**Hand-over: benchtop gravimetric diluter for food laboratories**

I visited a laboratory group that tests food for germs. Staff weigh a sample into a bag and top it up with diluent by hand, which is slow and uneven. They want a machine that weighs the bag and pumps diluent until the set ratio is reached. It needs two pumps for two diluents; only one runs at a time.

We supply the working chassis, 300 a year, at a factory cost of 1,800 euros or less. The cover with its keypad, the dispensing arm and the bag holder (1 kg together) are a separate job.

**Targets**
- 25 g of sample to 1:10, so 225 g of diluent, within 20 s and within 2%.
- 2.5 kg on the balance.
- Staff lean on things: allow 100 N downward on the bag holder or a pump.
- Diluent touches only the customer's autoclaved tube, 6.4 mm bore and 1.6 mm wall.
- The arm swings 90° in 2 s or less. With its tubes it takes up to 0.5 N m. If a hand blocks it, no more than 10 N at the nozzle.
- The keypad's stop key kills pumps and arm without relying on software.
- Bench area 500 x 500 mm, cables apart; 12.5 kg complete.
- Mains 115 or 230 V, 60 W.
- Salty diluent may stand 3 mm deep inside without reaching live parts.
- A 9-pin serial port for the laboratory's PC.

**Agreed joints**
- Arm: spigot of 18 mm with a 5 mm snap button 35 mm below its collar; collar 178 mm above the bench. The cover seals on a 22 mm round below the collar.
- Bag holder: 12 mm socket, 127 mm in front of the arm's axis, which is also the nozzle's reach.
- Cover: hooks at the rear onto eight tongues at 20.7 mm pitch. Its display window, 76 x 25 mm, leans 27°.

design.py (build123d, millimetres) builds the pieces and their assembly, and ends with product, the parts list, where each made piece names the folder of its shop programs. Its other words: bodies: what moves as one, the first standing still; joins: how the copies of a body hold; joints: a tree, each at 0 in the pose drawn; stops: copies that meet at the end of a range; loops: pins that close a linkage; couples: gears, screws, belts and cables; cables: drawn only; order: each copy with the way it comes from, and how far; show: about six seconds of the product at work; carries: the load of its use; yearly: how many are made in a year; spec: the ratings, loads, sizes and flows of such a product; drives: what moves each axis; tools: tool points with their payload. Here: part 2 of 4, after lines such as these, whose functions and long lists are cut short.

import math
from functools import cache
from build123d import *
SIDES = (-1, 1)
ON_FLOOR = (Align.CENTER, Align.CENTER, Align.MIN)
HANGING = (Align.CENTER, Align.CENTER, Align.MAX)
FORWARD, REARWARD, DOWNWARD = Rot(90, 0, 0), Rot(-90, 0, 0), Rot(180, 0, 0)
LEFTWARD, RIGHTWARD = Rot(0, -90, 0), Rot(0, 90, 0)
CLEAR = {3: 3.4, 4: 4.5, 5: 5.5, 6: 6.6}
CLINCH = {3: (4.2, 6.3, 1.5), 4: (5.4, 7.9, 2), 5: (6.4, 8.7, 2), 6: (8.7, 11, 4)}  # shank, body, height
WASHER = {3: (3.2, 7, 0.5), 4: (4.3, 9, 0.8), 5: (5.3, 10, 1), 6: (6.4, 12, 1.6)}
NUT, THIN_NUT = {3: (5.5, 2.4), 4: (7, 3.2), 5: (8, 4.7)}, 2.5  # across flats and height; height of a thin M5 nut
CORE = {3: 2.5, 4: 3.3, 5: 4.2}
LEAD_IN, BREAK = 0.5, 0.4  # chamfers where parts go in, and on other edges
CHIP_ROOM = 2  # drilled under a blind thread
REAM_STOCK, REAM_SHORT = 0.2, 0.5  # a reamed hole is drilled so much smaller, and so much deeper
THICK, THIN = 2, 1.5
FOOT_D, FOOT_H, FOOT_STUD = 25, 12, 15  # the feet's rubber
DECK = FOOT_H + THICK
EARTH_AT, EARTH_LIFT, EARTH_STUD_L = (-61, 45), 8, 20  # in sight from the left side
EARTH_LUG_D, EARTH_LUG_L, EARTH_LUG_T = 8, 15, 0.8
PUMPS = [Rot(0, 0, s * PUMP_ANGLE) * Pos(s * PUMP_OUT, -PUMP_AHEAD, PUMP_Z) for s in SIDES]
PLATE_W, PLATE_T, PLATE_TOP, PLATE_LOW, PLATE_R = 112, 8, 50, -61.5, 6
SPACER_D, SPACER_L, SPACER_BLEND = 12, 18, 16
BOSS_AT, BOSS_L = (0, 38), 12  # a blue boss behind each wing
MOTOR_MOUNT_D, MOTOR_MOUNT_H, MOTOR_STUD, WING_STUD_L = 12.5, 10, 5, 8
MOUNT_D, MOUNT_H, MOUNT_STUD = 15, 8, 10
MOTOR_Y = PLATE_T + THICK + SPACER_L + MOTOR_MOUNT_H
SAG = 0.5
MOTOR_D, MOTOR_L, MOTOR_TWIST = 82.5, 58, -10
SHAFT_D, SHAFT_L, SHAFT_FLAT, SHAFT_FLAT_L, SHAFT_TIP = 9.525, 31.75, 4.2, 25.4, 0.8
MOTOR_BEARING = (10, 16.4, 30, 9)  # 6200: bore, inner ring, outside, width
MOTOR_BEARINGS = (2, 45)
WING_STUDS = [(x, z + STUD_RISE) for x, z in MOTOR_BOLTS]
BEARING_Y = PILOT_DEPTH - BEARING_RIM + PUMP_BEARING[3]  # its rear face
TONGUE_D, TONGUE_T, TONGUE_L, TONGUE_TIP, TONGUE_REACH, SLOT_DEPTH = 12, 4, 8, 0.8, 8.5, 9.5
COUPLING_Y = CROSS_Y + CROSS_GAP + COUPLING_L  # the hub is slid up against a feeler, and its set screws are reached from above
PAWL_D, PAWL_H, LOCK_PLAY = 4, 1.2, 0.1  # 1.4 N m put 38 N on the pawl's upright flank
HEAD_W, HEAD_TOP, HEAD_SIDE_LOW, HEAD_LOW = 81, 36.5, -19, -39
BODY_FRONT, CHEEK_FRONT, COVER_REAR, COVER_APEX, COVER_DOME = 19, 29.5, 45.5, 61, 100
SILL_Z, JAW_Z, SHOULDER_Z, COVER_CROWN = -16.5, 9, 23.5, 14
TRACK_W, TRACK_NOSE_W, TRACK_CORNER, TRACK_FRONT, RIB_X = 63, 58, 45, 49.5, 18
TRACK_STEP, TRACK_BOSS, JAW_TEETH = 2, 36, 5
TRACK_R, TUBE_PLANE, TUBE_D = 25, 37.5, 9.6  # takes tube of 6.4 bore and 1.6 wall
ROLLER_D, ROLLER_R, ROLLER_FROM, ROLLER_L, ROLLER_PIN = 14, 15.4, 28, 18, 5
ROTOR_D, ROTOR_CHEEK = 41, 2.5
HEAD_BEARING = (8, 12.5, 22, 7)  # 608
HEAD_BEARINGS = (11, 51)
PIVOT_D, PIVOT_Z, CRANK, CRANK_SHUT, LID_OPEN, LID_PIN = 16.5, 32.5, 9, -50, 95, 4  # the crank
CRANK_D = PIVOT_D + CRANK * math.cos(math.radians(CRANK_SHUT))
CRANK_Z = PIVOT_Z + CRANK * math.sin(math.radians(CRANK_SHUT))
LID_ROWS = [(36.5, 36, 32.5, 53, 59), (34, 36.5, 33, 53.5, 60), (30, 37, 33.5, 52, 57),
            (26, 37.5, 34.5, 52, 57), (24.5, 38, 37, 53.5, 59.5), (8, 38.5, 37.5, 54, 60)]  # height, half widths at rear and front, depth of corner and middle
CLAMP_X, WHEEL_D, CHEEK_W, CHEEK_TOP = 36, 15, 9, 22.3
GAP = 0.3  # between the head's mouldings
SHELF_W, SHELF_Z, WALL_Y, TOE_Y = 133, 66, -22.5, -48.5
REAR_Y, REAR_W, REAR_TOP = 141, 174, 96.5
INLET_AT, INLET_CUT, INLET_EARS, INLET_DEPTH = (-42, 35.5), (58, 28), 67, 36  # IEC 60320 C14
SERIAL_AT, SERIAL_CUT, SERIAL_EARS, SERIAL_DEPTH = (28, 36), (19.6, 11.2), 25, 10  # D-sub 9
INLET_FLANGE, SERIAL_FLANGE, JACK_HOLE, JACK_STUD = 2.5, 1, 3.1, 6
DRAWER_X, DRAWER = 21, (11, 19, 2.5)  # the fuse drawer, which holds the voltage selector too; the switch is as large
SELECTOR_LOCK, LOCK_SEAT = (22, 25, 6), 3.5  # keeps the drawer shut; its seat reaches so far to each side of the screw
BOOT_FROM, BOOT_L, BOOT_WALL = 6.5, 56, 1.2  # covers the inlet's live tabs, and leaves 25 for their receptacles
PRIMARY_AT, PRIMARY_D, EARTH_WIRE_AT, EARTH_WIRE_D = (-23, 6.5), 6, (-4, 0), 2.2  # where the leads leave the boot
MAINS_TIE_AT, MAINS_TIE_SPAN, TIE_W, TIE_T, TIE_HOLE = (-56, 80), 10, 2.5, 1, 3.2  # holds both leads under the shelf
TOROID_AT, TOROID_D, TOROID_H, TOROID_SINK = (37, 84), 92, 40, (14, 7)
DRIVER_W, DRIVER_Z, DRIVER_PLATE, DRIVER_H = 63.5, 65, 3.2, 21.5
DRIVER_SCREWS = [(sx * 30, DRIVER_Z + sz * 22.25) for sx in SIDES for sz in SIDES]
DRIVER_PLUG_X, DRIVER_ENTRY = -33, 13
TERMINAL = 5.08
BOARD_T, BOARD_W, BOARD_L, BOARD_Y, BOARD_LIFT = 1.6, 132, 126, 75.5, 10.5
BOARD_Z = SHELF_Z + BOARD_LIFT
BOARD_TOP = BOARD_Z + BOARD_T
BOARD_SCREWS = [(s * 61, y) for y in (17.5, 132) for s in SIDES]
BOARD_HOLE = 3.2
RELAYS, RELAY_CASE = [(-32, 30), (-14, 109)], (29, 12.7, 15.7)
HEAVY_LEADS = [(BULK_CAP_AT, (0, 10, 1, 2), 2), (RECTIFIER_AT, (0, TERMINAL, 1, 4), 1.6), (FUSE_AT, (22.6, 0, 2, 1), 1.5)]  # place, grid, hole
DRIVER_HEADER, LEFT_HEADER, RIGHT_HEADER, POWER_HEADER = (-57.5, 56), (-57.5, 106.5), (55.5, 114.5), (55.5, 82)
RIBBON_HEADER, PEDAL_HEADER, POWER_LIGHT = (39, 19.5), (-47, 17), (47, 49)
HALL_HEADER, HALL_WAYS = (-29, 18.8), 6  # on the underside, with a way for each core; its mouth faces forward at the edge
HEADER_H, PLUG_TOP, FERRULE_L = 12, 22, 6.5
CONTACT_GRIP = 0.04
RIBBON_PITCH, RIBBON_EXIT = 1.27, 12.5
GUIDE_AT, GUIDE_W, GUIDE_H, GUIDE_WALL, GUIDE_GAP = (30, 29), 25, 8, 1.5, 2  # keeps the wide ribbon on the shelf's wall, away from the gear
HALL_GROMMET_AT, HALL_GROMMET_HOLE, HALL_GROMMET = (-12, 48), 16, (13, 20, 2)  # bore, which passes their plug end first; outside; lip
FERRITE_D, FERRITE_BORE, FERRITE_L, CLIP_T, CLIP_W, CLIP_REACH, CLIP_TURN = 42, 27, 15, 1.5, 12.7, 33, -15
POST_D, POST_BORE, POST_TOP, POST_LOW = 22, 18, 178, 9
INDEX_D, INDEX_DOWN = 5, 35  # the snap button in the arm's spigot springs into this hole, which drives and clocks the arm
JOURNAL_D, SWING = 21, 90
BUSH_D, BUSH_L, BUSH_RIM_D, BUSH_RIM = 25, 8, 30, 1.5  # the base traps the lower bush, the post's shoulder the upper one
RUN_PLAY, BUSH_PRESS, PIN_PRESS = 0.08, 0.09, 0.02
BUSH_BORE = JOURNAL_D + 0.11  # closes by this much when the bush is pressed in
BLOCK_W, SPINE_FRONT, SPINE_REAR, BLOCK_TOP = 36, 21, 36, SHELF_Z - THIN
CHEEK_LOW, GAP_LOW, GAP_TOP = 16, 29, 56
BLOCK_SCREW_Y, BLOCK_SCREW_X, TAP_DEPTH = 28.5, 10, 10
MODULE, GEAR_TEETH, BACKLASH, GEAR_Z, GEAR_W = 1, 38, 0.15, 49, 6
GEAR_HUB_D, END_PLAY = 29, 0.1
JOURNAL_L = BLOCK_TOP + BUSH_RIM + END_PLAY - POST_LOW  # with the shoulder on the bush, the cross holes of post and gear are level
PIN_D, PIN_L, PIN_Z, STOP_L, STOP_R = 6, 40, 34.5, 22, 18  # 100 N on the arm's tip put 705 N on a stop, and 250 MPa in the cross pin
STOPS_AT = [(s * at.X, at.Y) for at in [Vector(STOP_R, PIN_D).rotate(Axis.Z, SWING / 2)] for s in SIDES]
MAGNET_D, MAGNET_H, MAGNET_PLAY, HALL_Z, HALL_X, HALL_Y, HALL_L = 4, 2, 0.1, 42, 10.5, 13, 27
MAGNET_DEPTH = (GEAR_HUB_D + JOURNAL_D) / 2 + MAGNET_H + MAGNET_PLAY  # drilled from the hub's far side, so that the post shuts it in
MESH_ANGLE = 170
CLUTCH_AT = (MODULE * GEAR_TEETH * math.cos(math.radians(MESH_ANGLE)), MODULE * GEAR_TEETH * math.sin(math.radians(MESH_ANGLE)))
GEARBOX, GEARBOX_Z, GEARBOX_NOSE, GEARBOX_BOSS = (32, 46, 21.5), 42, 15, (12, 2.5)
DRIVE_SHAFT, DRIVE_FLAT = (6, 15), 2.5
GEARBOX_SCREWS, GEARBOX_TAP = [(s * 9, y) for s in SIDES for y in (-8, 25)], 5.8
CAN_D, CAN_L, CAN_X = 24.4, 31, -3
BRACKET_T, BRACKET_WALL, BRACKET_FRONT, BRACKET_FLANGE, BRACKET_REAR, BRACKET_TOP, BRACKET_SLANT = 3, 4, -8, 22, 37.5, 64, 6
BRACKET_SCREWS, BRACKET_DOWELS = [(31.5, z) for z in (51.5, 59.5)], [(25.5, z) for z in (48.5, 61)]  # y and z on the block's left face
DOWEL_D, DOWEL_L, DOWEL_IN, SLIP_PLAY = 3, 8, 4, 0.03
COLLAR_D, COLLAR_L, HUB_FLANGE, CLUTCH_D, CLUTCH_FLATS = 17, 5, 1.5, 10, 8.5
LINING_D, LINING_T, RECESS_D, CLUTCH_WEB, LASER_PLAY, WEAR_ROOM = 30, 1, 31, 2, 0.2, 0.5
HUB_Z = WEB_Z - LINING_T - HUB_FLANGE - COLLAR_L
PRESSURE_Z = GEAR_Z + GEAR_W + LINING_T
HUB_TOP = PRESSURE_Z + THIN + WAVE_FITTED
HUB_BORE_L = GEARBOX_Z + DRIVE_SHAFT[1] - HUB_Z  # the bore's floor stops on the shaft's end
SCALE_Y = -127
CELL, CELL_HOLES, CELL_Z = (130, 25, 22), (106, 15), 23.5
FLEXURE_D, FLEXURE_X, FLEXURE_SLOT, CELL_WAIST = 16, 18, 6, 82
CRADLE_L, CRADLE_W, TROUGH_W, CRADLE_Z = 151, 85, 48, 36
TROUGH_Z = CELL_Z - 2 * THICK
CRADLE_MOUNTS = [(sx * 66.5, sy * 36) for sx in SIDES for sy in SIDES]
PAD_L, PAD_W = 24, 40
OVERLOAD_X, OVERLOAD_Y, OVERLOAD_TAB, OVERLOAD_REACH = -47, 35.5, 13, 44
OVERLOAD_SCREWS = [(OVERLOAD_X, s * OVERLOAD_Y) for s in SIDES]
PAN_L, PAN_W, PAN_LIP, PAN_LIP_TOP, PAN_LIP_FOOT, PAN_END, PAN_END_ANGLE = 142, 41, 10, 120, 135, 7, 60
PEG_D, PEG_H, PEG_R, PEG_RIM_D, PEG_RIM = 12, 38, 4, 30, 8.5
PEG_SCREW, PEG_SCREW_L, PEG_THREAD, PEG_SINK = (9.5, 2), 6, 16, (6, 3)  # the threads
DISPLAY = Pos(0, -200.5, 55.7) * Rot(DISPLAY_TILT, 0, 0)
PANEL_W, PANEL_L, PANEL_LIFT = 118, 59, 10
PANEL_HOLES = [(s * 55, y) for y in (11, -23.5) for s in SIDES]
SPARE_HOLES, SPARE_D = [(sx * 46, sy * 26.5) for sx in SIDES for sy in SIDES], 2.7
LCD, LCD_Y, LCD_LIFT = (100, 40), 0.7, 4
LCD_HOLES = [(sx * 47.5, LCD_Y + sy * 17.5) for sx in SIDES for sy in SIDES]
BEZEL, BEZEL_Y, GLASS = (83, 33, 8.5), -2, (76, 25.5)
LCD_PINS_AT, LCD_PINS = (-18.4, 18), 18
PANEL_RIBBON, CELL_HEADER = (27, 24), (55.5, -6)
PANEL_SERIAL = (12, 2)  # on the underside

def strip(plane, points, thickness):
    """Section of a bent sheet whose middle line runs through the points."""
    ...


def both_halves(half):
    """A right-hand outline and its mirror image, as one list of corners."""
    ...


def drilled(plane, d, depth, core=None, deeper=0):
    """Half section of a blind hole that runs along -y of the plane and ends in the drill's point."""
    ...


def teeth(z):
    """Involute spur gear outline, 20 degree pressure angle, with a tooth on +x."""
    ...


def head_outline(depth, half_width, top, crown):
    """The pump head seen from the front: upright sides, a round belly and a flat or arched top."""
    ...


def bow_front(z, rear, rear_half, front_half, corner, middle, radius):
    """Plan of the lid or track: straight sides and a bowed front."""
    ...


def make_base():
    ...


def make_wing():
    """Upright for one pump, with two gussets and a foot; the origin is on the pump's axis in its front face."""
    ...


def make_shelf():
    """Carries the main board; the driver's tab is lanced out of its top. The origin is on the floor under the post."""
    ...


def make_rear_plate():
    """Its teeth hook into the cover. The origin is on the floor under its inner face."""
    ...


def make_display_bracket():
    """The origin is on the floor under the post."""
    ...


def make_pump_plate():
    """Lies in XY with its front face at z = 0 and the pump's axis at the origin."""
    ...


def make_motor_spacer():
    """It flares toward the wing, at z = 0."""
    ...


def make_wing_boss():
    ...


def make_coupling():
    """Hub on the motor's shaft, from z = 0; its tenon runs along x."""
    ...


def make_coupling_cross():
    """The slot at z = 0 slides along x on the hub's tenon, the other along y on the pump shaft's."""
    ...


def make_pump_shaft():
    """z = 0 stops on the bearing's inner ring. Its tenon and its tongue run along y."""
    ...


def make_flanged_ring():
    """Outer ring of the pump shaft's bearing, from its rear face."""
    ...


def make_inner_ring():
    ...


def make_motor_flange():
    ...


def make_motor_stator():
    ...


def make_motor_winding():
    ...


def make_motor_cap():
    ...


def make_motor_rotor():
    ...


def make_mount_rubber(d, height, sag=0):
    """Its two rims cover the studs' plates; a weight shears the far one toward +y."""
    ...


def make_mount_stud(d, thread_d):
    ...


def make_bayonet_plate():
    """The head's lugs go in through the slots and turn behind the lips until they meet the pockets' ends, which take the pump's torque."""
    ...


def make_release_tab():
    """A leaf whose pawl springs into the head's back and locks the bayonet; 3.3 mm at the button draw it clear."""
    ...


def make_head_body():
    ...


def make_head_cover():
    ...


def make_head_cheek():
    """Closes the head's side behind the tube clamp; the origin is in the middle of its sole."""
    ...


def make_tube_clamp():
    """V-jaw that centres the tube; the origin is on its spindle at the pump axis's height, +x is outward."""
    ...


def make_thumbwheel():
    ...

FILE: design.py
def make_head_track():
    """Slides on two ribs; its arch squeezes the tube against the rollers."""
    rear = BODY_FRONT + GAP
    with BuildPart() as track:
        with BuildSketch(Plane.YZ):
            Polygon((-rear, JAW_Z), (-rear, SHOULDER_Z), (-TRACK_FRONT, SHOULDER_Z), (-TRACK_FRONT, COVER_CROWN + GAP),
                    (GAP - COVER_REAR, COVER_CROWN + GAP), (GAP - COVER_REAR, JAW_Z + 2), (-CHEEK_FRONT, JAW_Z + 2), (-CHEEK_FRONT, JAW_Z), align=None)
        extrude(amount=HEAD_W / 2, both=True)
        extrude(bow_front(SHOULDER_Z, rear, TRACK_W / 2 - 1, TRACK_NOSE_W / 2, TRACK_CORNER, TRACK_FRONT, 1), amount=HEAD_TOP - SHOULDER_Z, dir=(0, 0, 1))
        chamfer(track.edges().group_by(Axis.Z)[-1], 0.5)
        with Locations((0, -rear, SHOULDER_Z)):
            Box(TRACK_W, TRACK_BOSS - rear, HEAD_TOP - TRACK_STEP - GAP - SHOULDER_Z, align=(Align.CENTER, Align.MAX, Align.MIN))  # side bosses, a step under the top
        with Locations(*((s * RIB_X, -rear, HEAD_TOP - 1) for s in SIDES)):
            Box(2.5, rear - 10.5, HEAD_TOP - 1.5 - COVER_CROWN, align=(Align.CENTER, Align.MIN, Align.MAX))
        with Locations(Pos(0, -BODY_FRONT - 4) * FORWARD):
            Cylinder(TRACK_R, COVER_REAR, align=ON_FLOOR, mode=Mode.SUBTRACT)
        with Locations(Pos(0, -rear) * FORWARD):
            Cylinder(COVER_CROWN, COVER_REAR, align=ON_FLOOR, mode=Mode.SUBTRACT)
        with Locations(Pos(0, -TUBE_PLANE, JAW_Z - 1) * RIGHTWARD):
            Cylinder(TUBE_D / 2 + 0.2, HEAD_W, mode=Mode.SUBTRACT)
            with PolarLocations(TUBE_D / 2 + 0.2, JAW_TEETH, 140, 80, endpoint=True):
                Box(0.8, 0.8, HEAD_W, rotation=(0, 0, 45), mode=Mode.SUBTRACT)  # teeth of the upper jaws
        for s in SIDES:
            with BuildSketch(Plane.YZ.offset(s * (TRACK_W / 2 + 1))):
                with Locations((-CRANK_D - 2, CRANK_Z + 2)):
                    SlotCenterToCenter(6, LID_PIN + 0.06, rotation=-45)
            extrude(amount=-s * 8, mode=Mode.SUBTRACT)
            with Locations((s * CLAMP_X, -CHEEK_FRONT - GAP, SHOULDER_Z)):
                Box(CHEEK_W + 2 * GAP, CHEEK_FRONT, SHOULDER_Z, align=(Align.CENTER, Align.MIN, Align.MAX), mode=Mode.SUBTRACT)  # passes the cheek and the lid's ear
    return track.part


def make_head_lid():
    """Flips up about its ears; its crank pins lift the track, and lock it 5 degrees past dead centre."""
    inner = TRACK_W / 2 + 0.5
    with BuildPart() as lid:
        loft([bow_front(z, PIVOT_D + 4, a, b, corner, middle, 1.5) for z, a, b, corner, middle in LID_ROWS], ruled=True)
        fillet(lid.edges().group_by(Axis.Z)[-1].filter_by(lambda e: e.center().Y < -PIVOT_D - 5), 1)
        with Locations((0, -TRACK_FRONT - 0.5, SHOULDER_Z + GAP)):
            Box(2 * HEAD_W, COVER_APEX, HEAD_TOP, align=(Align.CENTER, Align.MIN, Align.MAX), mode=Mode.SUBTRACT)
        extrude(head_outline(COVER_REAR, HEAD_W / 2 + 1, JAW_Z + 1.3, COVER_CROWN + 0.5), amount=COVER_APEX, dir=(0, -1, 0), mode=Mode.SUBTRACT)
        extrude(bow_front(SHOULDER_Z, BODY_FRONT, inner, TRACK_NOSE_W / 2 + 0.7, TRACK_CORNER + 0.8, TRACK_FRONT + 0.8, 1),
                amount=HEAD_TOP, dir=(0, 0, 1), mode=Mode.SUBTRACT)
        with Locations((0, 0, PIVOT_Z + 2)):
            Box(2 * inner, 2 * TUBE_PLANE, PIVOT_Z - JAW_Z, align=HANGING, mode=Mode.SUBTRACT)  # clears the lifted track
        for s in SIDES:
            with BuildSketch(Plane.YZ.offset(s * inner)):
                Polygon((-PIVOT_D, PIVOT_Z + 4), (-PIVOT_D - 4.5, PIVOT_Z + 4), (-CRANK_D - 3, CRANK_Z), (-CRANK_D - 1.5, SHOULDER_Z - 0.5),
                        (3 - PIVOT_D, SHOULDER_Z - 0.5), (4 - PIVOT_D, PIVOT_Z), align=None)
                with Locations((-PIVOT_D, PIVOT_Z)):
                    Circle(4)
            extrude(amount=s * 4.5)
            with BuildSketch(Plane.YZ.offset(s * (inner + 1))):
                with Locations((-PIVOT_D, PIVOT_Z), (-CRANK_D, CRANK_Z)):
                    Circle(LID_PIN / 2)
            extrude(amount=-s * 7.5)
    return lid.part


ROLLERS = [(ROLLER_R * math.cos(a), ROLLER_R * math.sin(a)) for a in (math.radians(90 + 120 * k) for k in range(3))]


def make_head_rotor():
    bore, ring, seat, width = HEAD_BEARING
    near, far = ROLLER_FROM - 0.2, ROLLER_FROM + ROLLER_L + 0.2
    with BuildPart() as rotor:
        with Locations(FORWARD):
            for start, end, d in ((1.5, HEAD_BEARINGS[0], ring), (HEAD_BEARINGS[0], HEAD_BEARINGS[1] + width, bore), (HEAD_BEARINGS[0] + width, HEAD_BEARINGS[1], ring - 1),
                                  (near - ROTOR_CHEEK, near, ROTOR_D), (far, far + ROTOR_CHEEK, ROTOR_D)):
                with Locations((0, 0, start)):
                    Cylinder(d / 2, end - start, align=ON_FLOOR)
            with Locations(*((x, z, near) for x, z in ROLLERS)):
                Cylinder(ROLLER_PIN / 2, far - near, align=ON_FLOOR)
        with BuildSketch():
            flank = (TONGUE_T + LOCK_PLAY) / 2
            Polygon(*both_halves([(flank, -SLOT_DEPTH), (flank, -1.5 - LEAD_IN), (flank + 1.5 + LEAD_IN, 0)]), align=None)
        extrude(amount=ring, both=True, mode=Mode.SUBTRACT)
    return rotor.part


# ---------------------------------------------------------------- arm post and its drive

def make_post():
    with BuildPart() as post:
        with Locations((0, 0, POST_TOP - POST_LOW)):
            Cylinder(POST_D / 2, POST_TOP - POST_LOW - JOURNAL_L, align=HANGING)
        Cylinder((JOURNAL_D - RUN_PLAY) / 2, JOURNAL_L, align=ON_FLOOR)
        chamfer([post.edges().sort_by(Axis.Z)[k] for k in (0, -1)], BREAK)
        Hole(POST_BORE / 2)
        chamfer(post.edges().group_by(Axis.Z)[-1].sort_by(SortBy.RADIUS)[0], BREAK)
        with Locations(Pos((JOURNAL_D - RUN_PLAY) / 2, 0, PIN_Z - POST_LOW) * RIGHTWARD):
            CounterSinkHole((PIN_D - PIN_PRESS) / 2, PIN_D / 2 + LEAD_IN, POST_D, 90)
        with Locations(Pos(0, 0, POST_TOP - POST_LOW - INDEX_DOWN) * REARWARD):
            Cylinder(INDEX_D / 2, POST_D, align=ON_FLOOR, mode=Mode.SUBTRACT)
    return post.part


def make_bearing_block():
    """The origin is on the floor under the post."""
    with BuildPart() as block:
        with BuildSketch(Plane.XY.offset(DECK)):
            Circle(BLOCK_W / 2)
            Rectangle(BLOCK_W, SPINE_REAR, align=(Align.CENTER, Align.MIN))
            Circle(BUSH_D / 2, mode=Mode.SUBTRACT)
        extrude(amount=BLOCK_TOP - DECK)
        for low, top in ((DECK, CHEEK_LOW), (GAP_LOW, GAP_TOP)):
            with Locations((0, SPINE_FRONT, low)):
                Box(BLOCK_W, 2 * BLOCK_W, top - low, align=(Align.CENTER, Align.MAX, Align.MIN), mode=Mode.SUBTRACT)
        mouths = block.edges().filter_by(GeomType.CIRCLE).filter_by(lambda e: e.radius < BUSH_D / 2 + 1).sort_by(Axis.Z)
        chamfer([mouths[0], mouths[-1]], LEAD_IN)
        with BuildSketch(Plane.XZ.offset(-SPINE_REAR)):
            with Locations(*((s * HALL_X, HALL_Z) for s in SIDES)):
                Circle(5 / 2)
        extrude(amount=SPINE_REAR - SPINE_FRONT, mode=Mode.SUBTRACT)
        with Locations(*(Pos(*at, CHEEK_LOW) * DOWNWARD for at in STOPS_AT)):
            CounterSinkHole((PIN_D - PIN_PRESS) / 2, PIN_D / 2 + LEAD_IN, GAP_LOW - CHEEK_LOW, 90)  # the stops are pressed in flush with this face
        for mouth in BLOCK_DOWELS:
            revolve(drilled(Plane(mouth * FORWARD), DOWEL_D - PIN_PRESS, DOWEL_IN, DOWEL_D - REAM_STOCK, REAM_SHORT), Axis(mouth), mode=Mode.SUBTRACT)
            with Locations(mouth):
                CounterSinkHole((DOWEL_D - PIN_PRESS) / 2, DOWEL_D / 2 + BREAK, 1, 90)
        for mouth in BLOCK_TAPS:
            revolve(drilled(Plane(mouth * FORWARD), 4, TAP_DEPTH, CORE[4], CHIP_ROOM), Axis(mouth), mode=Mode.SUBTRACT)
    return block.part


BLOCK_TAPS = [Pos(0, BLOCK_SCREW_Y, BLOCK_TOP), *(Pos(s * BLOCK_SCREW_X, BLOCK_SCREW_Y, DECK) * DOWNWARD for s in SIDES),
              *(Pos(-BLOCK_W / 2, *at) * LEFTWARD for at in BRACKET_SCREWS)]
BLOCK_DOWELS = [Pos(-BLOCK_W / 2, *at) * LEFTWARD for at in BRACKET_DOWELS]


def make_bush():
    """z = 0 is the face of its rim that stops on the block."""
    with BuildPart() as bush:
        Cylinder((BUSH_D + BUSH_PRESS) / 2, BUSH_L, align=ON_FLOOR)
        Cylinder(BUSH_RIM_D / 2, BUSH_RIM, align=HANGING)
        Hole(BUSH_BORE / 2)
        chamfer(bush.edges().group_by(Axis.Z)[-1], BREAK)
    return bush.part


def make_post_gear():
    """Its hub fills the block's gap, and so holds the post up and down."""
    low = GAP_LOW + END_PLAY
    with BuildPart() as gear:
        Cylinder(GEAR_HUB_D / 2, GAP_TOP - END_PLAY - low, align=ON_FLOOR)
        extrude(teeth(GEAR_Z - low), amount=GEAR_W)
        Hole(JOURNAL_D / 2)
        chamfer(gear.edges().group_by(Axis.Z)[-1].sort_by(SortBy.RADIUS)[0], LEAD_IN)
        with Locations(Pos(GEAR_HUB_D / 2, 0, PIN_Z - low) * RIGHTWARD):
            CounterSinkHole(PIN_D / 2, PIN_D / 2 + LEAD_IN, GEAR_HUB_D, 90)
        pocket = Pos(0, -GEAR_HUB_D / 2, HALL_Z - low) * FORWARD
        revolve(drilled(Plane(pocket * FORWARD), MAGNET_D + MAGNET_PLAY, MAGNET_DEPTH), Axis(pocket), mode=Mode.SUBTRACT)
    return gear.part


def make_clutch_gear():
    with BuildPart() as gear:
        extrude(teeth(0), amount=GEAR_W)
        Hole((CLUTCH_D + RUN_PLAY) / 2)
        Cylinder(RECESS_D / 2, GEAR_W - CLUTCH_WEB, align=ON_FLOOR, mode=Mode.SUBTRACT)
    return gear.part


def make_clutch_hub():
    """Its flange backs the lower friction ring, its flats drive the pressure plate, and its end sets the spring's length."""
    length, bore = HUB_TOP - HUB_Z, DRIVE_SHAFT[0]
    with BuildPart() as hub:
        Cylinder(COLLAR_D / 2, COLLAR_L, align=ON_FLOOR)
        with Locations((0, 0, COLLAR_L)):
            Cylinder(LINING_D / 2, HUB_FLANGE, align=ON_FLOOR)
        Cylinder(CLUTCH_D / 2, length, align=ON_FLOOR)
        chamfer(hub.edges().sort_by(Axis.Z)[-1], LEAD_IN)
        Cylinder(bore / 2, HUB_BORE_L - REAM_SHORT, align=ON_FLOOR, mode=Mode.SUBTRACT)
        Cylinder((bore - REAM_STOCK) / 2, HUB_BORE_L, align=ON_FLOOR, mode=Mode.SUBTRACT)
        chamfer(hub.edges().group_by(Axis.Z)[0], BREAK)
        Hole(4 / 2)
        with Locations(*((s * (CLUTCH_FLATS + CLUTCH_D) / 2, 0, PRESSURE_Z - WEAR_ROOM - HUB_Z) for s in SIDES)):
            Box(CLUTCH_D, CLUTCH_D, length, align=ON_FLOOR, mode=Mode.SUBTRACT)
        with Locations(Pos(0, 0, COLLAR_L / 2) * FORWARD):
            Cylinder(3 / 2, COLLAR_D, align=ON_FLOOR, mode=Mode.SUBTRACT)
    return hub.part


def make_pressure_plate():
    """Slides on the hub's flats, so that the spring never rubs."""
    with BuildPart() as plate:
        with BuildSketch():
            Circle(LINING_D / 2)
        extrude(amount=THIN)
        with BuildSketch():
            Circle((CLUTCH_D + LASER_PLAY) / 2)
            Rectangle(CLUTCH_FLATS + LASER_PLAY, LINING_D, mode=Mode.INTERSECT)
        extrude(amount=THIN, mode=Mode.SUBTRACT)
    return plate.part


def make_gearmotor_bracket():
    """Two dowels locate it on the block, and its reamed pilot the gearbox, which fixes the gears' centres. The origin is on the floor under the post."""
    wall, edge = -BLOCK_W / 2, CLUTCH_AT[0] - GEARBOX[0] / 2
    with BuildPart() as bracket:
        with BuildSketch(Plane.XY.offset(GEARBOX_Z)):
            Polygon((edge, BRACKET_FRONT), (wall - BRACKET_SLANT, BRACKET_FRONT), (wall, BRACKET_FLANGE), (wall, BRACKET_REAR), (edge, BRACKET_REAR), align=None)
        extrude(amount=BRACKET_T)
        with Locations((wall - BRACKET_WALL, BRACKET_FLANGE, GEARBOX_Z)):
            Box(BRACKET_WALL, BRACKET_REAR - BRACKET_FLANGE, BRACKET_TOP - GEARBOX_Z, align=Align.MIN)
        with Locations(Pos(*CLUTCH_AT, GEARBOX_Z) * DOWNWARD):
            CounterSinkHole((GEARBOX_BOSS[0] + SLIP_PLAY) / 2, GEARBOX_BOSS[0] / 2 + LEAD_IN, BRACKET_T, 90)
        with Locations((*CLUTCH_AT, GEARBOX_Z)), Locations(*GEARBOX_SCREWS):
            Hole(CLEAR[3] / 2)
        with Locations(*(Pos(wall, *at) * RIGHTWARD for at in BRACKET_SCREWS)):
            Hole(CLEAR[4] / 2)
        with Locations(*(Pos(wall, *at) * RIGHTWARD for at in BRACKET_DOWELS)):
            CounterSinkHole((DOWEL_D + SLIP_PLAY) / 2, DOWEL_D / 2 + BREAK, BRACKET_WALL, 90)
    return bracket.part


def make_gearmotor():
    w, length, h = GEARBOX
    with BuildPart() as motor:
        with BuildSketch():
            with Locations((0, length / 2 - GEARBOX_NOSE)):
                RectangleRounded(w, length, 3)
        extrude(amount=-h)
        with Locations(Pos(CAN_X, length - GEARBOX_NOSE, -h / 2) * REARWARD):
            Cylinder(CAN_D / 2, CAN_L, align=ON_FLOOR)
        Cylinder(GEARBOX_BOSS[0] / 2, GEARBOX_BOSS[1], align=ON_FLOOR)
        Cylinder(DRIVE_SHAFT[0] / 2 + 0.03, 2 * (h - 3), mode=Mode.SUBTRACT)
        with Locations((0, 0, -6)):
            Cylinder(12.3, 8.2, align=HANGING, mode=Mode.SUBTRACT)
        with Locations(*GEARBOX_SCREWS):
            Cylinder(3 / 2, GEARBOX_TAP, align=HANGING, mode=Mode.SUBTRACT)
    return motor.part


def make_gearmotor_shaft():
    d, length = DRIVE_SHAFT
    with BuildPart() as shaft:
        Cylinder(d / 2, length, align=ON_FLOOR)
        chamfer(shaft.edges().sort_by(Axis.Z)[-1], SHAFT_TIP)
        Cylinder(d / 2, GEARBOX[2] - 4, align=HANGING)
        with Locations((0, 0, -6.1)):
            Cylinder(12, 8, align=HANGING)
        with Locations((0, -DRIVE_FLAT, BRACKET_T)):
            Box(d, d, length, align=(Align.CENTER, Align.MAX, Align.MIN), mode=Mode.SUBTRACT)
    return shaft.part


# ---------------------------------------------------------------- weighing unit; origins lie under the peg

CELL_SCREWS = {s: [(s * CELL_HOLES[0] / 2, t * CELL_HOLES[1] / 2) for t in SIDES] for s in SIDES}


def make_cradle():
    m, y, high = THICK / 2, (TROUGH_W - THICK) / 2, CRADLE_Z - TROUGH_Z - THICK / 2
    with BuildPart() as cradle:
        extrude(strip(Plane.YZ, [(-CRADLE_W / 2, high), (-y, high), (-y, m), (y, m), (y, high), (CRADLE_W / 2, high)], THICK), amount=CRADLE_L / 2, both=True)
        with Locations(*CRADLE_MOUNTS):
            Hole(CLEAR[4] / 2)
        with Locations(*CELL_SCREWS[1]):
            Hole(CLEAR[6] / 2)
    return cradle.part


def make_cell_spacer():
    with BuildPart() as spacer:
        with BuildSketch():
            RectangleRounded(PAD_L, CELL[1] + 3, 1)
            with GridLocations(0, CELL_HOLES[1], 1, 2):
                Circle(CLEAR[6] / 2, mode=Mode.SUBTRACT)
        extrude(amount=THICK)
    return spacer.part


def make_load_cell(end):
    """Single-point cell with M6 holes on 106 x 15; end -1 is the half that sinks under the load, 1 the fixed half."""
    length, w, h = CELL
    with BuildPart() as cell:
        Box(length, w, h, align=ON_FLOOR)
        with BuildSketch(Plane.XZ):
            with Locations((0, h / 2)):
                Rectangle(2 * FLEXURE_X, FLEXURE_SLOT)
                with GridLocations(2 * FLEXURE_X, 0, 2, 1):
                    Circle(FLEXURE_D / 2)
            with Locations((0, -3), (0, h + 3)):
                SlotOverall(CELL_WAIST + 3, 8)
        extrude(amount=w, both=True, mode=Mode.SUBTRACT)
        with GridLocations(*CELL_HOLES, 2, 2):
            Hole(6 / 2)
        split(bisect_by=Plane.YZ, keep=Keep.TOP if end > 0 else Keep.BOTTOM)
    return cell.part


def make_stop_plate():
    """Spacer on the cell's live end; its two tabs carry the overload screws."""
    with BuildPart() as plate:
        with BuildSketch() as plan:
            with Locations((-CELL_HOLES[0] / 2, 0)):
                Rectangle(PAD_L, PAD_W)
            with Locations((OVERLOAD_X - 0.5, 0)):
                Rectangle(OVERLOAD_TAB, 2 * OVERLOAD_REACH)
            fillet(plan.vertices(), 1)
        extrude(amount=THICK)
        with Locations(*CELL_SCREWS[-1]):
            Hole(CLEAR[6] / 2)
        with Locations(*OVERLOAD_SCREWS):
            Hole(3 / 2)
    return plate.part


def make_pan():
    m, y, x = THIN / 2, (PAN_W - THIN) / 2, PAN_L / 2
    tip = (x + PAN_END * math.cos(math.radians(PAN_END_ANGLE)), m - PAN_END * math.sin(math.radians(PAN_END_ANGLE)))
    with BuildPart() as pan:
        extrude(strip(Plane.YZ, [(-y, PAN_LIP), (-y, m), (y, m), (y, PAN_LIP)], THIN), amount=PAN_LIP_FOOT / 2, both=True)
        with BuildSketch(Plane.XZ):
            Polygon((PAN_LIP_FOOT / 2, 2.5 * THIN), (PAN_LIP_FOOT / 2, PAN_LIP), (PAN_LIP_TOP / 2, PAN_LIP), align=None)
            mirror(about=Plane.YZ)
        extrude(amount=PAN_W, both=True, mode=Mode.SUBTRACT)
        Box(PAN_LIP_FOOT + 2 * THIN, PAN_W - 5 * THIN, THIN, align=ON_FLOOR)
        for s in SIDES:
            extrude(strip(Plane.XZ, [(s * (PAN_LIP_FOOT / 2 + THIN), m), (s * x, m), (s * tip[0], tip[1])], THIN), amount=PAN_W / 2 - 0.5, both=True)
        with Locations(*CELL_SCREWS[-1]):
            Hole(CLEAR[6] / 2)
        Hole(5 / 2)
    return pan.part


def make_peg():
    """Carries the bag holder. It screws onto the pan's stud; an offset screw in its rim bears on the pan, and locks it at any angle."""
    with BuildPart() as peg:
        Cylinder(PEG_RIM_D / 2, PEG_RIM, align=ON_FLOOR)
        chamfer(peg.edges().sort_by(Axis.Z)[-1], BREAK)
        Cylinder(PEG_D / 2, PEG_H, align=ON_FLOOR)
        fillet(peg.edges().sort_by(Axis.Z)[-1], PEG_R)
        revolve(drilled(Plane(DOWNWARD * FORWARD), 5, PEG_THREAD, CORE[5], CHIP_ROOM), Axis.Z, mode=Mode.SUBTRACT)
        with Locations((*PEG_SCREW, PEG_RIM)):
            CounterBoreHole(3 / 2, PEG_SINK[0] / 2, PEG_SINK[1])
    return peg.part

# ---------------------------------------------------------------- boards

def make_main_board():
    with BuildPart() as board:
        with BuildSketch():
            RectangleRounded(BOARD_W, BOARD_L, 1)
            with Locations(*((x, y - BOARD_Y) for x, y in BOARD_SCREWS)):
                Circle(BOARD_HOLE / 2, mode=Mode.SUBTRACT)
            for (x, y), grid, d in HEAVY_LEADS:
                with Locations((x, y - BOARD_Y)), GridLocations(*grid):
                    Circle(d / 2, mode=Mode.SUBTRACT)
        extrude(amount=BOARD_T)
    return board.part


def make_interface_board():
    with BuildPart() as board:
        with BuildSketch():
            RectangleRounded(PANEL_W, PANEL_L, 1)
            with Locations(*PANEL_HOLES, *LCD_HOLES):
                Circle(BOARD_HOLE / 2, mode=Mode.SUBTRACT)
            with Locations(*SPARE_HOLES):
                Circle(SPARE_D / 2, mode=Mode.SUBTRACT)
        extrude(amount=BOARD_T)
    return board.part


# ---------------------------------------------------------------- bought electrical parts

@cache
def make_case(length, width, height, edge):
    """Relays, chokes, fuse holders and other parts in a plain case."""
    with BuildPart() as case:
        Box(length, width, height, align=ON_FLOOR)
        fillet(case.edges().filter_by(Axis.Z), edge)
        chamfer(case.edges().group_by(Axis.Z)[-1], min(edge, 1) / 2)
    return case.part


def make_relay():
    with BuildPart() as relay:
        add(make_case(*RELAY_CASE, 0.6))
        with Locations((0.5, 0, RELAY_CASE[2])), GridLocations(0, 3.6, 1, 2):
            Cylinder(1, 0.5, align=HANGING, mode=Mode.SUBTRACT)  # sealed vents
    return relay.part


@cache
def make_can(d, height, seat):
    """Electrolytic capacitor; a surface-mounted one stands on a square seat."""
    with BuildPart() as can:
        Cylinder(d / 2, height, align=ON_FLOOR)
        fillet(can.edges().sort_by(Axis.Z)[-1], d / 20)
        if seat:
            Box(d + 0.4, d + 0.4, seat, align=ON_FLOOR)
        else:
            with Locations((0, 0, height)):
                Cylinder(d / 2 - 3, 0.4, align=HANGING, mode=Mode.SUBTRACT)
    return can.part


def make_buffer():
    with BuildPart() as chip:
        Box(8.7, 3.9, 1.6, align=ON_FLOOR)
        with GridLocations(1.27, 0, 7, 1):
            Box(0.45, 6, 0.8, align=ON_FLOOR)
    return chip.part


@cache
def make_terminal_header(ways):
    with BuildPart() as header:
        Box(8.6, ways * TERMINAL + 2, HEADER_H, align=ON_FLOOR)
        with Locations((0, 0, HEADER_H)):
            Box(6 - CONTACT_GRIP, ways * TERMINAL, 8, align=HANGING, mode=Mode.SUBTRACT)
    return header.part


@cache
def make_terminal_plug(ways):
    """Keyed 5.08 mm screw plug: wires enter from above, its screws face -x. The origin is the header's."""
    with BuildPart() as plug:
        with BuildSketch(Plane.XZ):
            Polygon((-3, 4), (3, 4), (3, HEADER_H), (4.5, HEADER_H), (4.5, PLUG_TOP), (-10.5, PLUG_TOP), (-10.5, HEADER_H + 2), (-6, HEADER_H), (-3, HEADER_H), align=None)
        extrude(amount=ways * TERMINAL / 2, both=True)
        with Locations((0, 0, PLUG_TOP)), GridLocations(0, TERMINAL, 1, ways):
            Box(5, 4, 1, align=HANGING, mode=Mode.SUBTRACT)
            Cylinder(0.9, 7, align=HANGING, mode=Mode.SUBTRACT)
        with Locations(Pos(-10.5, 0, PLUG_TOP - 4) * LEFTWARD), GridLocations(0, TERMINAL, 1, ways):
            Cylinder(1.9, 3, align=HANGING, mode=Mode.SUBTRACT)
    return plug.part


def make_ferrule():
    with BuildPart() as ferrule:
        Cylinder(3.8 / 2, FERRULE_L, align=ON_FLOOR)
        chamfer(ferrule.edges().sort_by(Axis.Z)[0], 0.6)
        Cylinder(0.9, 6, align=HANGING)
        with Locations((0, 0, FERRULE_L)):
            Cylinder(3 / 2, FERRULE_L - 1.5, align=HANGING, mode=Mode.SUBTRACT)
    return ferrule.part


@cache
def make_box_header(ways):
    """Shrouded 2.54 mm header, with its key slot."""
    with BuildPart() as header:
        Box(ways * RIBBON_PITCH + 7.6, 8.9, 9, align=ON_FLOOR)
        with Locations((0, 0, 2.5)):
            Box(ways * RIBBON_PITCH + 5, 6.2 - CONTACT_GRIP, 7, align=ON_FLOOR, mode=Mode.SUBTRACT)
            with Locations((0, 4)):
                Box(4.2, 3, 7, align=ON_FLOOR, mode=Mode.SUBTRACT)
    return header.part


@cache
def make_ribbon_plug(ways):
    with BuildPart() as plug:
        with Locations((0, 0, 2.5)):
            Box(ways * RIBBON_PITCH + 5, 6.2, RIBBON_EXIT, align=ON_FLOOR)
            with Locations((0, 3)):
                Box(3.8, 2, 6, align=ON_FLOOR)
        with Locations((0, 0, RIBBON_EXIT + 2.5)), GridLocations(ways * RIBBON_PITCH + 3.5, 0, 2, 1):
            Box(1.5, 3.4, 2, align=HANGING, mode=Mode.SUBTRACT)  # seats of the strain relief's latches
    return plug.part


@cache
def make_wafer(ways):
    """Small keyed header, 2 mm pitch."""
    with BuildPart() as wafer:
        Box(2 * ways + 2, 4.8, 7, align=ON_FLOOR)
        with Locations((0, 0, 2)):
            Box(2 * ways + 0.6, 3.4 - CONTACT_GRIP, 5, align=ON_FLOOR, mode=Mode.SUBTRACT)
    return wafer.part


@cache
def make_wafer_plug(ways):
    with BuildPart() as plug:
        with Locations((0, 0, 2)):
            Box(2 * ways + 0.6, 3.4, 5, align=ON_FLOOR)
        with Locations((0, 0, 7)):
            Box(2 * ways + 2, 4.8, 2, align=ON_FLOOR)
    return plug.part


def make_pedal_header():
    """Four pins at 2.54 behind a locking wall."""
    with BuildPart() as header:
        Box(4 * 2.54, 5.8, 3.2, align=ON_FLOOR)
        with Locations((0, -2.4)):
            Box(3 * 2.54, 1, 11.7, align=ON_FLOOR)
        with GridLocations(2.54, 0, 4, 1):
            Box(0.64, 0.64, 12.5, align=ON_FLOOR)
            with Locations((0, -2.9)):
                Box(1.6, 2, 0.8, align=ON_FLOOR, mode=Mode.SUBTRACT)
    return header.part


def make_ribbon_guide():
    """Self-adhesive clip; z = 0 is its back, and the ribbon slides in from +x."""
    with BuildPart() as guide:
        Box(GUIDE_W, GUIDE_H, 2 * GUIDE_WALL + GUIDE_GAP, align=ON_FLOOR)
        with Locations((0, 0, GUIDE_WALL)):
            Box(GUIDE_W - 2 * GUIDE_WALL, GUIDE_H, GUIDE_GAP, align=ON_FLOOR, mode=Mode.SUBTRACT)
            with Locations((GUIDE_W / 2, 0)):
                Box(GUIDE_W, GUIDE_H, GUIDE_GAP / 4, align=ON_FLOOR, mode=Mode.SUBTRACT)
    return guide.part


def make_driver():
    """Cased microstep driver; z = 0 is its heat plate's back."""
    with BuildPart() as driver:
        Box(DRIVER_W, DRIVER_W, DRIVER_PLATE, align=ON_FLOOR)
        with BuildSketch(Plane.XZ):
            Polygon((-22.5, DRIVER_PLATE), (26.5, DRIVER_PLATE), (26.5, DRIVER_H - 1), (25.5, DRIVER_H), (-19, DRIVER_H), (-22.5, DRIVER_H - 3.5), align=None)
        extrude(amount=DRIVER_W / 2 - 1, both=True)
        with Locations((-25, 0)):
            Box(2, 11 * TERMINAL + 2, DRIVER_ENTRY, align=ON_FLOOR)
        with BuildSketch():
            with Locations(*((x + math.copysign(2, x), z - DRIVER_Z) for x, z in DRIVER_SCREWS)):
                SlotCenterToCenter(4, CLEAR[3])
        extrude(amount=DRIVER_PLATE, mode=Mode.SUBTRACT)
    return driver.part


def make_driver_plug():
    with BuildPart() as plug:
        with Locations((DRIVER_PLUG_X, 0, 8)):
            Box(10.3, 12 * TERMINAL, 10, align=(Align.MIN, Align.CENTER, Align.MIN))
        with Locations((-25, 0)):
            Box(2 - CONTACT_GRIP, 11 * TERMINAL + 2, DRIVER_ENTRY, align=ON_FLOOR, mode=Mode.SUBTRACT)
        with Locations((-30, 0, 18)), GridLocations(0, TERMINAL, 1, 12):
            Cylinder(1.8, 2.5, align=HANGING, mode=Mode.SUBTRACT)
            with Locations((5, 0)):
                Cylinder(1.1, 2.5, align=HANGING, mode=Mode.SUBTRACT)
        with Locations((DRIVER_PLUG_X, 0, 18)), GridLocations(0, 3 * TERMINAL, 1, 3):
            Box(21, 0.4, 0.8, mode=Mode.SUBTRACT)  # seams between its four blocks
        with Locations(Pos(DRIVER_PLUG_X, 0, DRIVER_ENTRY) * LEFTWARD), GridLocations(0, TERMINAL, 1, 12):
            Cylinder(0.9, 6, align=HANGING, mode=Mode.SUBTRACT)
    return plug.part


def make_ferrite():
    with BuildPart() as ring:
        Cylinder(FERRITE_D / 2, FERRITE_L)
        Hole(FERRITE_BORE / 2)
        fillet(ring.edges().filter_by(GeomType.CIRCLE), 1)
    return ring.part


def make_p_clip(d, t, width, reach, end):
    """Nylon P-clip; the origin is under its screw hole, and its eye lies toward -y."""
    with BuildPart() as clip:
        with BuildSketch() as ear:
            with Locations((0, end)):
                Rectangle(width, reach + end, align=(Align.CENTER, Align.MAX))
            fillet(ear.vertices().group_by(Axis.Y)[-1], end)
        extrude(amount=2 * t)
        with Locations(Pos(0, -reach, d / 2 + t) * RIGHTWARD):
            Cylinder(d / 2 + t, width)
            Cylinder(d / 2, width, mode=Mode.SUBTRACT)
        Cylinder(CLEAR[3] / 2, 4 * t, mode=Mode.SUBTRACT)
    return clip.part


def make_grommet():
    """z = 0 is the underside of the sheet that it sits in."""
    bore, outside, lip = HALL_GROMMET
    with BuildPart() as grommet:
        with Locations((0, 0, -lip), (0, 0, THIN)):
            Cylinder(outside / 2, lip, align=ON_FLOOR)
        Cylinder(HALL_GROMMET_HOLE / 2, THIN, align=ON_FLOOR)
        Hole(bore / 2)
        rims = grommet.edges().group_by(Axis.Z)
        fillet([*rims[0], *rims[-1]], lip / 2)
    return grommet.part


def make_cable_tie():
    with BuildPart() as tie:
        Cylinder(5.6, TIE_W)
        with Locations((6.4, 0)):
            Box(3.6, 4.5, 4.5)
        Hole(4.7)
    return tie.part


def make_mains_tie():
    """Passes through two holes, and draws the leads up against the shelf; z = 0 is the shelf's top."""
    with BuildPart() as tie:
        with BuildSketch(Plane.XZ):
            with BuildSketch(mode=Mode.PRIVATE) as eye:
                Rectangle(MAINS_TIE_SPAN - TIE_T, THIN + PRIMARY_D, align=(Align.CENTER, Align.MAX))
                fillet(eye.vertices().group_by(Axis.Y)[0], PRIMARY_D / 2)
            offset(eye.sketch, TIE_T)
            add(eye.sketch, mode=Mode.SUBTRACT)
        extrude(amount=TIE_W / 2, both=True)
        with Locations((MAINS_TIE_SPAN / 2, 0)):
            Box(4.5, 4.5, 3.6, align=ON_FLOOR)
    return tie.part


def make_splice():
    """Joins the left motor's paired leads to their red extensions."""
    with BuildPart() as splice:
        Box(10, 10, 12)
        fillet(splice.edges().filter_by(Axis.Z), 3)
    return splice.part


def make_lcd_board():
    """The display's own board; z = 0 is its underside."""
    with BuildPart() as board:
        Box(*LCD, BOARD_T, align=ON_FLOOR)
        with Locations(*((x, y - LCD_Y) for x, y in LCD_HOLES)):
            Hole(BOARD_HOLE / 2)
        with Locations(LCD_PINS_AT), GridLocations(2.54, 0, LCD_PINS, 1):
            Hole(0.5)
    return board.part


def make_lcd_bezel():
    with BuildPart() as bezel:
        Box(*BEZEL, align=ON_FLOOR)
        fillet(bezel.edges().group_by(Axis.Z)[-1], 0.6)
        Box(*GLASS, 2 * BEZEL[2], mode=Mode.SUBTRACT)
        with BuildSketch(Plane.XY.offset(BEZEL[2])):
            with GridLocations(0, BEZEL[1] - 3, 1, 2):
                SlotOverall(BEZEL[0] - 3, 1.4)
        extrude(amount=-0.5, mode=Mode.SUBTRACT)  # stiffening beads
    return bezel.part


def make_lcd_glass():
    with BuildPart() as glass:
        Box(*GLASS, BEZEL[2] - 0.6, align=ON_FLOOR)
    return glass.part


def make_backlight():
    with BuildPart() as light:
        with BuildSketch():
            Polygon((0, -13.5), (6, -10.5), (6, 10.5), (0, 13.5), align=None)
        extrude(amount=5)
    return light.part


def make_lcd_pins():
    """Pin row between the display and the interface board; z = 0 is the display board's underside."""
    with BuildPart() as row:
        with Locations((0, 0, -LCD_LIFT)):
            Box(LCD_PINS * 2.54, 2.5, LCD_LIFT, align=ON_FLOOR)
        with GridLocations(2.54, 0, LCD_PINS, 1):
            Cylinder(0.5, BOARD_T, align=ON_FLOOR)
            with Locations((0, 0, BOARD_T)):
                Cone(1, 0.4, 1.2, align=ON_FLOOR)
    return row.part


def make_transformer():
    with BuildPart() as toroid:
        Cylinder(TOROID_D / 2, TOROID_H, align=ON_FLOOR)
        fillet(toroid.edges().filter_by(GeomType.CIRCLE), 7)
        with Locations((0, 0, TOROID_H)):
            CounterBoreHole(CLEAR[5] / 2, TOROID_SINK[0] / 2, TOROID_SINK[1])
    return toroid.part


def make_inlet():
    """z = 0 is the panel's outer face; the switch, the C14 mouth and the fuse drawer lie side by side."""
    with BuildPart() as inlet:
        with BuildSketch():
            RectangleRounded(INLET_EARS + 9, INLET_CUT[1] + 3, 3)
            with GridLocations(INLET_EARS, 0, 2, 1):
                Circle(CLEAR[3] / 2, mode=Mode.SUBTRACT)
        extrude(amount=INLET_FLANGE)
        with BuildSketch():
            RectangleRounded(INLET_CUT[0] - 0.4, INLET_CUT[1] - 0.4, 1)
        extrude(amount=-INLET_DEPTH)
        with Locations(*((s * DRAWER_X, 0, INLET_FLANGE) for s in SIDES)):
            Box(*DRAWER, align=ON_FLOOR)
        with Locations((0, 0, 2.5)):
            extrude(coupler(2.5), amount=-17, mode=Mode.SUBTRACT)
    return inlet.part


def make_selector_lock():
    """Covers the inlet's fuse drawer, in the inlet's frame; its pocket's walls keep it from turning about its screw."""
    length, w, h = SELECTOR_LOCK
    with BuildPart() as lock:
        with BuildSketch(Plane.XY.offset(INLET_FLANGE)):
            with Locations((INLET_EARS / 2 + LOCK_SEAT, 0)):
                RectangleRounded(length, w, 2, align=(Align.MAX, Align.CENTER))
            with Locations((INLET_EARS / 2, 0)):
                Circle(CLEAR[3] / 2, mode=Mode.SUBTRACT)
        extrude(amount=h)
        with BuildSketch(Plane.XY.offset(INLET_FLANGE)):
            with Locations((INLET_EARS / 2 - LOCK_SEAT, 0)):
                RectangleRounded(2 * length, DRAWER[1] + 2 * GAP, 3, align=(Align.MAX, Align.CENTER))  # open toward the cord's plug
        extrude(amount=DRAWER[2] + GAP, mode=Mode.SUBTRACT)
    return lock.part


def make_inlet_boot():
    """Pushed over the inlet's body, in the inlet's frame."""
    w, h = (size - 0.4 - CONTACT_GRIP for size in INLET_CUT)
    with BuildPart() as boot:
        with BuildSketch(Plane.XY.offset(-BOOT_FROM)):
            RectangleRounded(w + 2 * BOOT_WALL, h + 2 * BOOT_WALL, 1 + BOOT_WALL)
        extrude(amount=-BOOT_L)
        with BuildSketch(Plane.XY.offset(-BOOT_FROM)):
            RectangleRounded(w, h, 1)
        extrude(amount=BOOT_WALL - BOOT_L, mode=Mode.SUBTRACT)
        for at, d in ((PRIMARY_AT, PRIMARY_D), (EARTH_WIRE_AT, EARTH_WIRE_D)):
            with Locations((*at, -BOOT_FROM - BOOT_L)):
                Hole((d + GAP) / 2)
    return boot.part


def coupler(z):
    """Outline of an IEC 60320 C13 connector."""
    with BuildSketch(Plane.XY.offset(z)) as outline:
        Polygon(*both_halves([(12, -8), (12, 3.5), (7.5, 8)]), align=None)
    return outline.sketch


def make_cord_plug():
    with BuildPart() as plug:
        extrude(coupler(2.5), amount=-17)
        with Locations((0, 0, 2.5)):
            Box(27, 19, 26, align=ON_FLOOR)
            Cone(8, 5, 44, align=ON_FLOOR)
    return plug.part


def make_serial_socket():
    with BuildPart() as socket:
        with BuildSketch():
            RectangleRounded(SERIAL_EARS + 6, 12.5, 1)
            with GridLocations(SERIAL_EARS, 0, 2, 1):
                Circle(JACK_HOLE / 2, mode=Mode.SUBTRACT)
        extrude(amount=SERIAL_FLANGE)
        with BuildSketch() as shell:
            Trapezoid(17, 8.2, 80)
            fillet(shell.vertices(), 2)
        extrude(amount=7)
        with BuildSketch():
            RectangleRounded(SERIAL_CUT[0] - 0.4, SERIAL_CUT[1] - 0.4, 1)
        extrude(amount=-SERIAL_DEPTH)
    return socket.part


def make_jack_post():
    """Holds the serial socket, and takes the locking screw of the cable's plug."""
    with BuildPart() as post:
        with BuildSketch():
            RegularPolygon(5 / 2, 6, major_radius=False)
            Circle(2.3 / 2, mode=Mode.SUBTRACT)
        extrude(amount=5)
        Cylinder(3 / 2, JACK_STUD, align=HANGING)
    return post.part


def make_earth_lug():
    with BuildPart() as lug:
        Cylinder(EARTH_LUG_D / 2, EARTH_LUG_T, align=ON_FLOOR)
        Box(9, 4, EARTH_LUG_T, align=(Align.MIN, Align.CENTER, Align.MIN))
        with Locations(Pos(EARTH_LUG_L, 0, 2) * RIGHTWARD):
            Cylinder(2, 8, align=HANGING)
        Hole(WASHER[4][0] / 2)
    return lug.part


def make_foot():
    with BuildPart() as foot:
        Cone(FOOT_D / 2 - 2, FOOT_D / 2, FOOT_H, align=ON_FLOOR)
        Cylinder(6 / 2, FOOT_H + FOOT_STUD, align=ON_FLOOR)
        chamfer(foot.edges().sort_by(Axis.Z)[-1], 0.6)
    return foot.part


# ---------------------------------------------------------------- standard fasteners

@cache
def make_screw(kind, d, length):
    """kind: cap, button, sunk, pan, cheese or grub."""
    r, tip = d / 2, 0.1 * d
    head = {"cap": {3: (5.5, 3), 4: (7, 4), 5: (8.5, 5), 6: (10, 6)}, "button": {3: (5.7, 1.65), 4: (7.6, 2.2), 6: (10.5, 3.3)},
            "sunk": {4: (8.96, 0)}, "pan": {3: (5.6, 2.4), 4: (8, 3.1)}, "cheese": {3: (5.5, 2)}, "grub": {d: (d, 0)}}[kind][d]
    big, high = head[0] / 2, head[1]
    top = {"cap": [(r, 0), (big, 0), (big, 0.9 * high), (0.9 * big, high)], "cheese": [(r, 0), (big, 0), (big, 0.85 * high), (0.9 * big, high)],
           "button": [(r, 0), (big, 0), (big, 0.15 * high), (0.85 * big, 0.55 * high), (0.42 * big, high)],
           "pan": [(r, 0), (big, 0), (big, 0.45 * high), (0.85 * big, 0.78 * high), (0.58 * big, high)],
           "sunk": [(r, r - big), (big, 0)], "grub": [(r, 0)]}[kind]
    key = {"cap": {3: 2.5, 4: 3, 5: 4, 6: 5}, "button": {3: 2, 4: 2.5, 6: 4}, "sunk": {4: 2.5}, "grub": {3: 1.5, 4: 2}}
    with BuildPart() as screw:
        with BuildSketch(Plane.XZ):
            Polygon((0, -length), (r - tip, -length), (r, tip - length), *top, (0, high), align=None)
        revolve(axis=Axis.Z)
        with BuildSketch(Plane.XY.offset(high)):
            if kind in key:
                RegularPolygon(key[kind][d] / 2, 6, major_radius=False)
            elif kind == "pan":
                Rectangle(d, 0.22 * d)
                Rectangle(0.22 * d, d)
            else:
                Rectangle(2 * big, 0.8)
        extrude(amount=-(0.55 * high or 0.4 * d), mode=Mode.SUBTRACT)
    return screw.part


@cache
def make_nut(d, collar=0, thin=False):
    flats, height = NUT[d][0], THIN_NUT if thin else NUT[d][1]
    with BuildPart() as nut:
        with BuildSketch():
            RegularPolygon(flats / 2, 6, major_radius=False)
        extrude(amount=height)
        with BuildSketch(Plane.XZ):
            Polygon((0, 0), (flats / 2, 0), (0.6 * flats, 0.07 * flats), (0.6 * flats, height - 0.07 * flats), (flats / 2, height), (0, height), align=None)
        revolve(axis=Axis.Z, mode=Mode.INTERSECT)
        if collar:
            with Locations((0, 0, height)):
                Cone(0.47 * flats, 0.4 * flats, collar, align=ON_FLOOR)
        Hole(d / 2)
    return nut.part


def make_toothed_washer():
    bore, outside, height = WASHER[3]
    with BuildPart() as washer:
        with BuildSketch():
            Circle(outside / 2)
            with PolarLocations(outside / 2, 12):
                Rectangle(1.4, 0.6, mode=Mode.SUBTRACT)
            Circle(bore / 2, mode=Mode.SUBTRACT)
        extrude(amount=height)
    return washer.part


@cache
def make_clinch_nut(d):
    shank, body, height = CLINCH[d]
    with BuildPart() as nut:
        Cylinder(body / 2, height, align=ON_FLOOR)
        Cylinder(shank / 2, 0.9, align=HANGING)
        Hole(d / 2)
    return nut.part


@cache
def make_pin(d, length):
    """Dowels, clinch studs, magnets and threaded barrels."""
    with BuildPart() as pin:
        Cylinder(d / 2, length, align=ON_FLOOR)
        chamfer(pin.edges().filter_by(GeomType.CIRCLE), min(d, length) / 10)
    return pin.part


# ---------------------------------------------------------------- places

MOTORS = [pump * Pos(0, MOTOR_Y) * FORWARD * Rot(0, 0, MOTOR_TWIST) for pump in PUMPS]
SHAFTS = [pump * Pos(0, MOTOR_Y) * FORWARD for pump in PUMPS]
COUPLINGS = [pump * Pos(0, COUPLING_Y) * FORWARD for pump in PUMPS]
PUMP_SHAFTS = [pump * Pos(0, BEARING_Y) * FORWARD for pump in PUMPS]
MOTOR_STUDS = [pump * Pos(x, PLATE_T, z) * REARWARD for pump in PUMPS for x, z in WING_STUDS]
BOSS_STUDS = [pump * Pos(BOSS_AT[0], PLATE_T, BOSS_AT[1]) * REARWARD for pump in PUMPS]
CRADLE_POSTS = [Pos(x, SCALE_Y + y) for x, y in CRADLE_MOUNTS]
MOTOR_MOUNTS = [at * Pos(0, 0, THICK + SPACER_L) for at in MOTOR_STUDS]
MOUNTS = [at * Pos(0, 0, CRADLE_Z - THICK - MOUNT_H) for at in CRADLE_POSTS]
PARKED = Rot(0, 0, -SWING / 2)
CLUTCH = Pos(*CLUTCH_AT)
CLUTCH_PHASE = 2 * MESH_ANGLE + 180 + 180 / GEAR_TEETH + SWING / 2
SCALE = Pos(0, SCALE_Y)
DRIVER = Pos(0, WALL_Y, DRIVER_Z) * FORWARD
PANEL = Pos(0, REAR_Y + THIN)
INLET, SERIAL = (PANEL * Pos(x, 0, z) * REARWARD * Rot(0, 0, 180) for x, z in (INLET_AT, SERIAL_AT))
ON_BOARD = Pos(0, 0, BOARD_TOP)
UNDER_PANEL = DISPLAY * Pos(0, 0, -BOARD_T)
MODULE_BACK = DISPLAY * Pos(0, LCD_Y, LCD_LIFT)
MODULE_FACE = MODULE_BACK * Pos(0, BEZEL_Y, BOARD_T)
DRIVER_BLOCK, LEFT_BLOCK = (ON_BOARD * Pos(*at) for at in (DRIVER_HEADER, LEFT_HEADER))
RIGHT_BLOCK, POWER_BLOCK = (ON_BOARD * Pos(*at) * Rot(0, 0, 180) for at in (RIGHT_HEADER, POWER_HEADER))
# Every ribbon header has its pin 1 on the right, so the ribbons lie flat; under a board that turns the key to the front
WIDE_SOCKETS = [ON_BOARD * Pos(*RIBBON_HEADER), UNDER_PANEL * Pos(*PANEL_RIBBON) * DOWNWARD]
NARROW_SOCKET = UNDER_PANEL * Pos(*PANEL_SERIAL) * DOWNWARD
HALL_SOCKET = Pos(*HALL_HEADER, BOARD_Z) * Pos(0, 0.7, -2.4) * FORWARD
CELL_SOCKET = UNDER_PANEL * Pos(*CELL_HEADER) * Rot(0, 180, 0) * Rot(0, 0, 90)
EARTH_LUG = Pos(*EARTH_AT, DECK + EARTH_LIFT) * Rot(0, 0, 90)
MAINS_TIE = Pos(*MAINS_TIE_AT, SHELF_Z)
GUIDE = Pos(GUIDE_AT[0], WALL_Y + THIN, GUIDE_AT[1]) * REARWARD


def ways(block, count):
    """Places of the ferrules in a terminal plug, counted from its +y end."""
    return [block * Pos(0, ((count - 1) / 2 - k) * TERMINAL, PLUG_TOP - 1) for k in range(count)]


AT_BOARD = ways(DRIVER_BLOCK, 12)
AT_DRIVER = [DRIVER * Pos(DRIVER_PLUG_X, (5.5 - k) * TERMINAL, DRIVER_ENTRY) * LEFTWARD for k in range(12)]
AT_LEFT, AT_RIGHT, AT_POWER = ways(LEFT_BLOCK, 6), ways(RIGHT_BLOCK, 4), ways(POWER_BLOCK, 2)
RIGHT_TRUNK = [((73, 80, 110), (0, -1, -0.25)), ((72, 48, 104), (-0.05, -1, -0.4)), ((71.5, 26, 90), (0, -1, -0.8)), ((72, 11, 77), (0.05, -1, -0.9)),
               ((79, -16, 63), (0.25, -1, -0.4)), ((82, -33, 47), (0, 0, -1)), ((72, -1, 29), (-0.1, 1, -0.35)), ((84, 26, 20), (0.7, 1, 0))]
TIES = [Plane(at, z_dir=to).location for at, to in RIGHT_TRUNK[2:4]]
SPLICE = Pos(-95, 84, 84) * Rot(-40, 0, 0)

if __name__ == "__main__":
    wing, pump_plate, spacer, coupling, bush = make_wing(), make_pump_plate(), make_motor_spacer(), make_coupling(), make_bush()
    flange, stator, winding, cap, rotor = make_motor_flange(), make_motor_stator(), make_motor_winding(), make_motor_cap(), make_motor_rotor()
    bayonet, release, body, cover, cheek = make_bayonet_plate(), make_release_tab(), make_head_body(), make_head_cover(), make_head_cheek()
    clamp, wheel, track, lid, head_rotor = make_tube_clamp(), make_thumbwheel(), make_head_track(), make_head_lid(), make_head_rotor()
    rubber, stud, foot, ferrule, tie = make_mount_rubber(MOUNT_D, MOUNT_H), make_mount_stud(MOUNT_D, 4), make_foot(), make_ferrule(), make_cable_tie()
    motor_rubber, motor_stud = make_mount_rubber(MOTOR_MOUNT_D, MOTOR_MOUNT_H, SAG), make_mount_stud(MOTOR_MOUNT_D, MOTOR_STUD)
    cross, relay, jack_post, toothed_washer = make_coupling_cross(), make_relay(), make_jack_post(), make_toothed_washer()
    pump_shaft, flanged_ring, inner_ring, boss = make_pump_shaft(), make_flanged_ring(), make_inner_ring(), make_wing_boss()
    motor_seats = [motor * Pos(0, 0, -z - MOTOR_BEARING[3]) for motor in MOTORS for z in MOTOR_BEARINGS]
    head_seats = [pump * Pos(0, -d) * FORWARD for pump in PUMPS for d in HEAD_BEARINGS]
    head_sides = [pump * Pos(s * CLAMP_X, -TUBE_PLANE) * Rot(0, 0, 90 - 90 * s) for pump in PUMPS for s in SIDES]
    assembly = Compound(children=[
        Pos(0, 0, FOOT_H) * make_base(),  # Base-1
        *[pump * Pos(0, PLATE_T) * wing for pump in PUMPS],  # Wing
        make_display_bracket(),  # Display bracket-1
        make_shelf(),  # Shelf-1
        Pos(0, REAR_Y) * make_rear_plate(),  # Rear plate-1
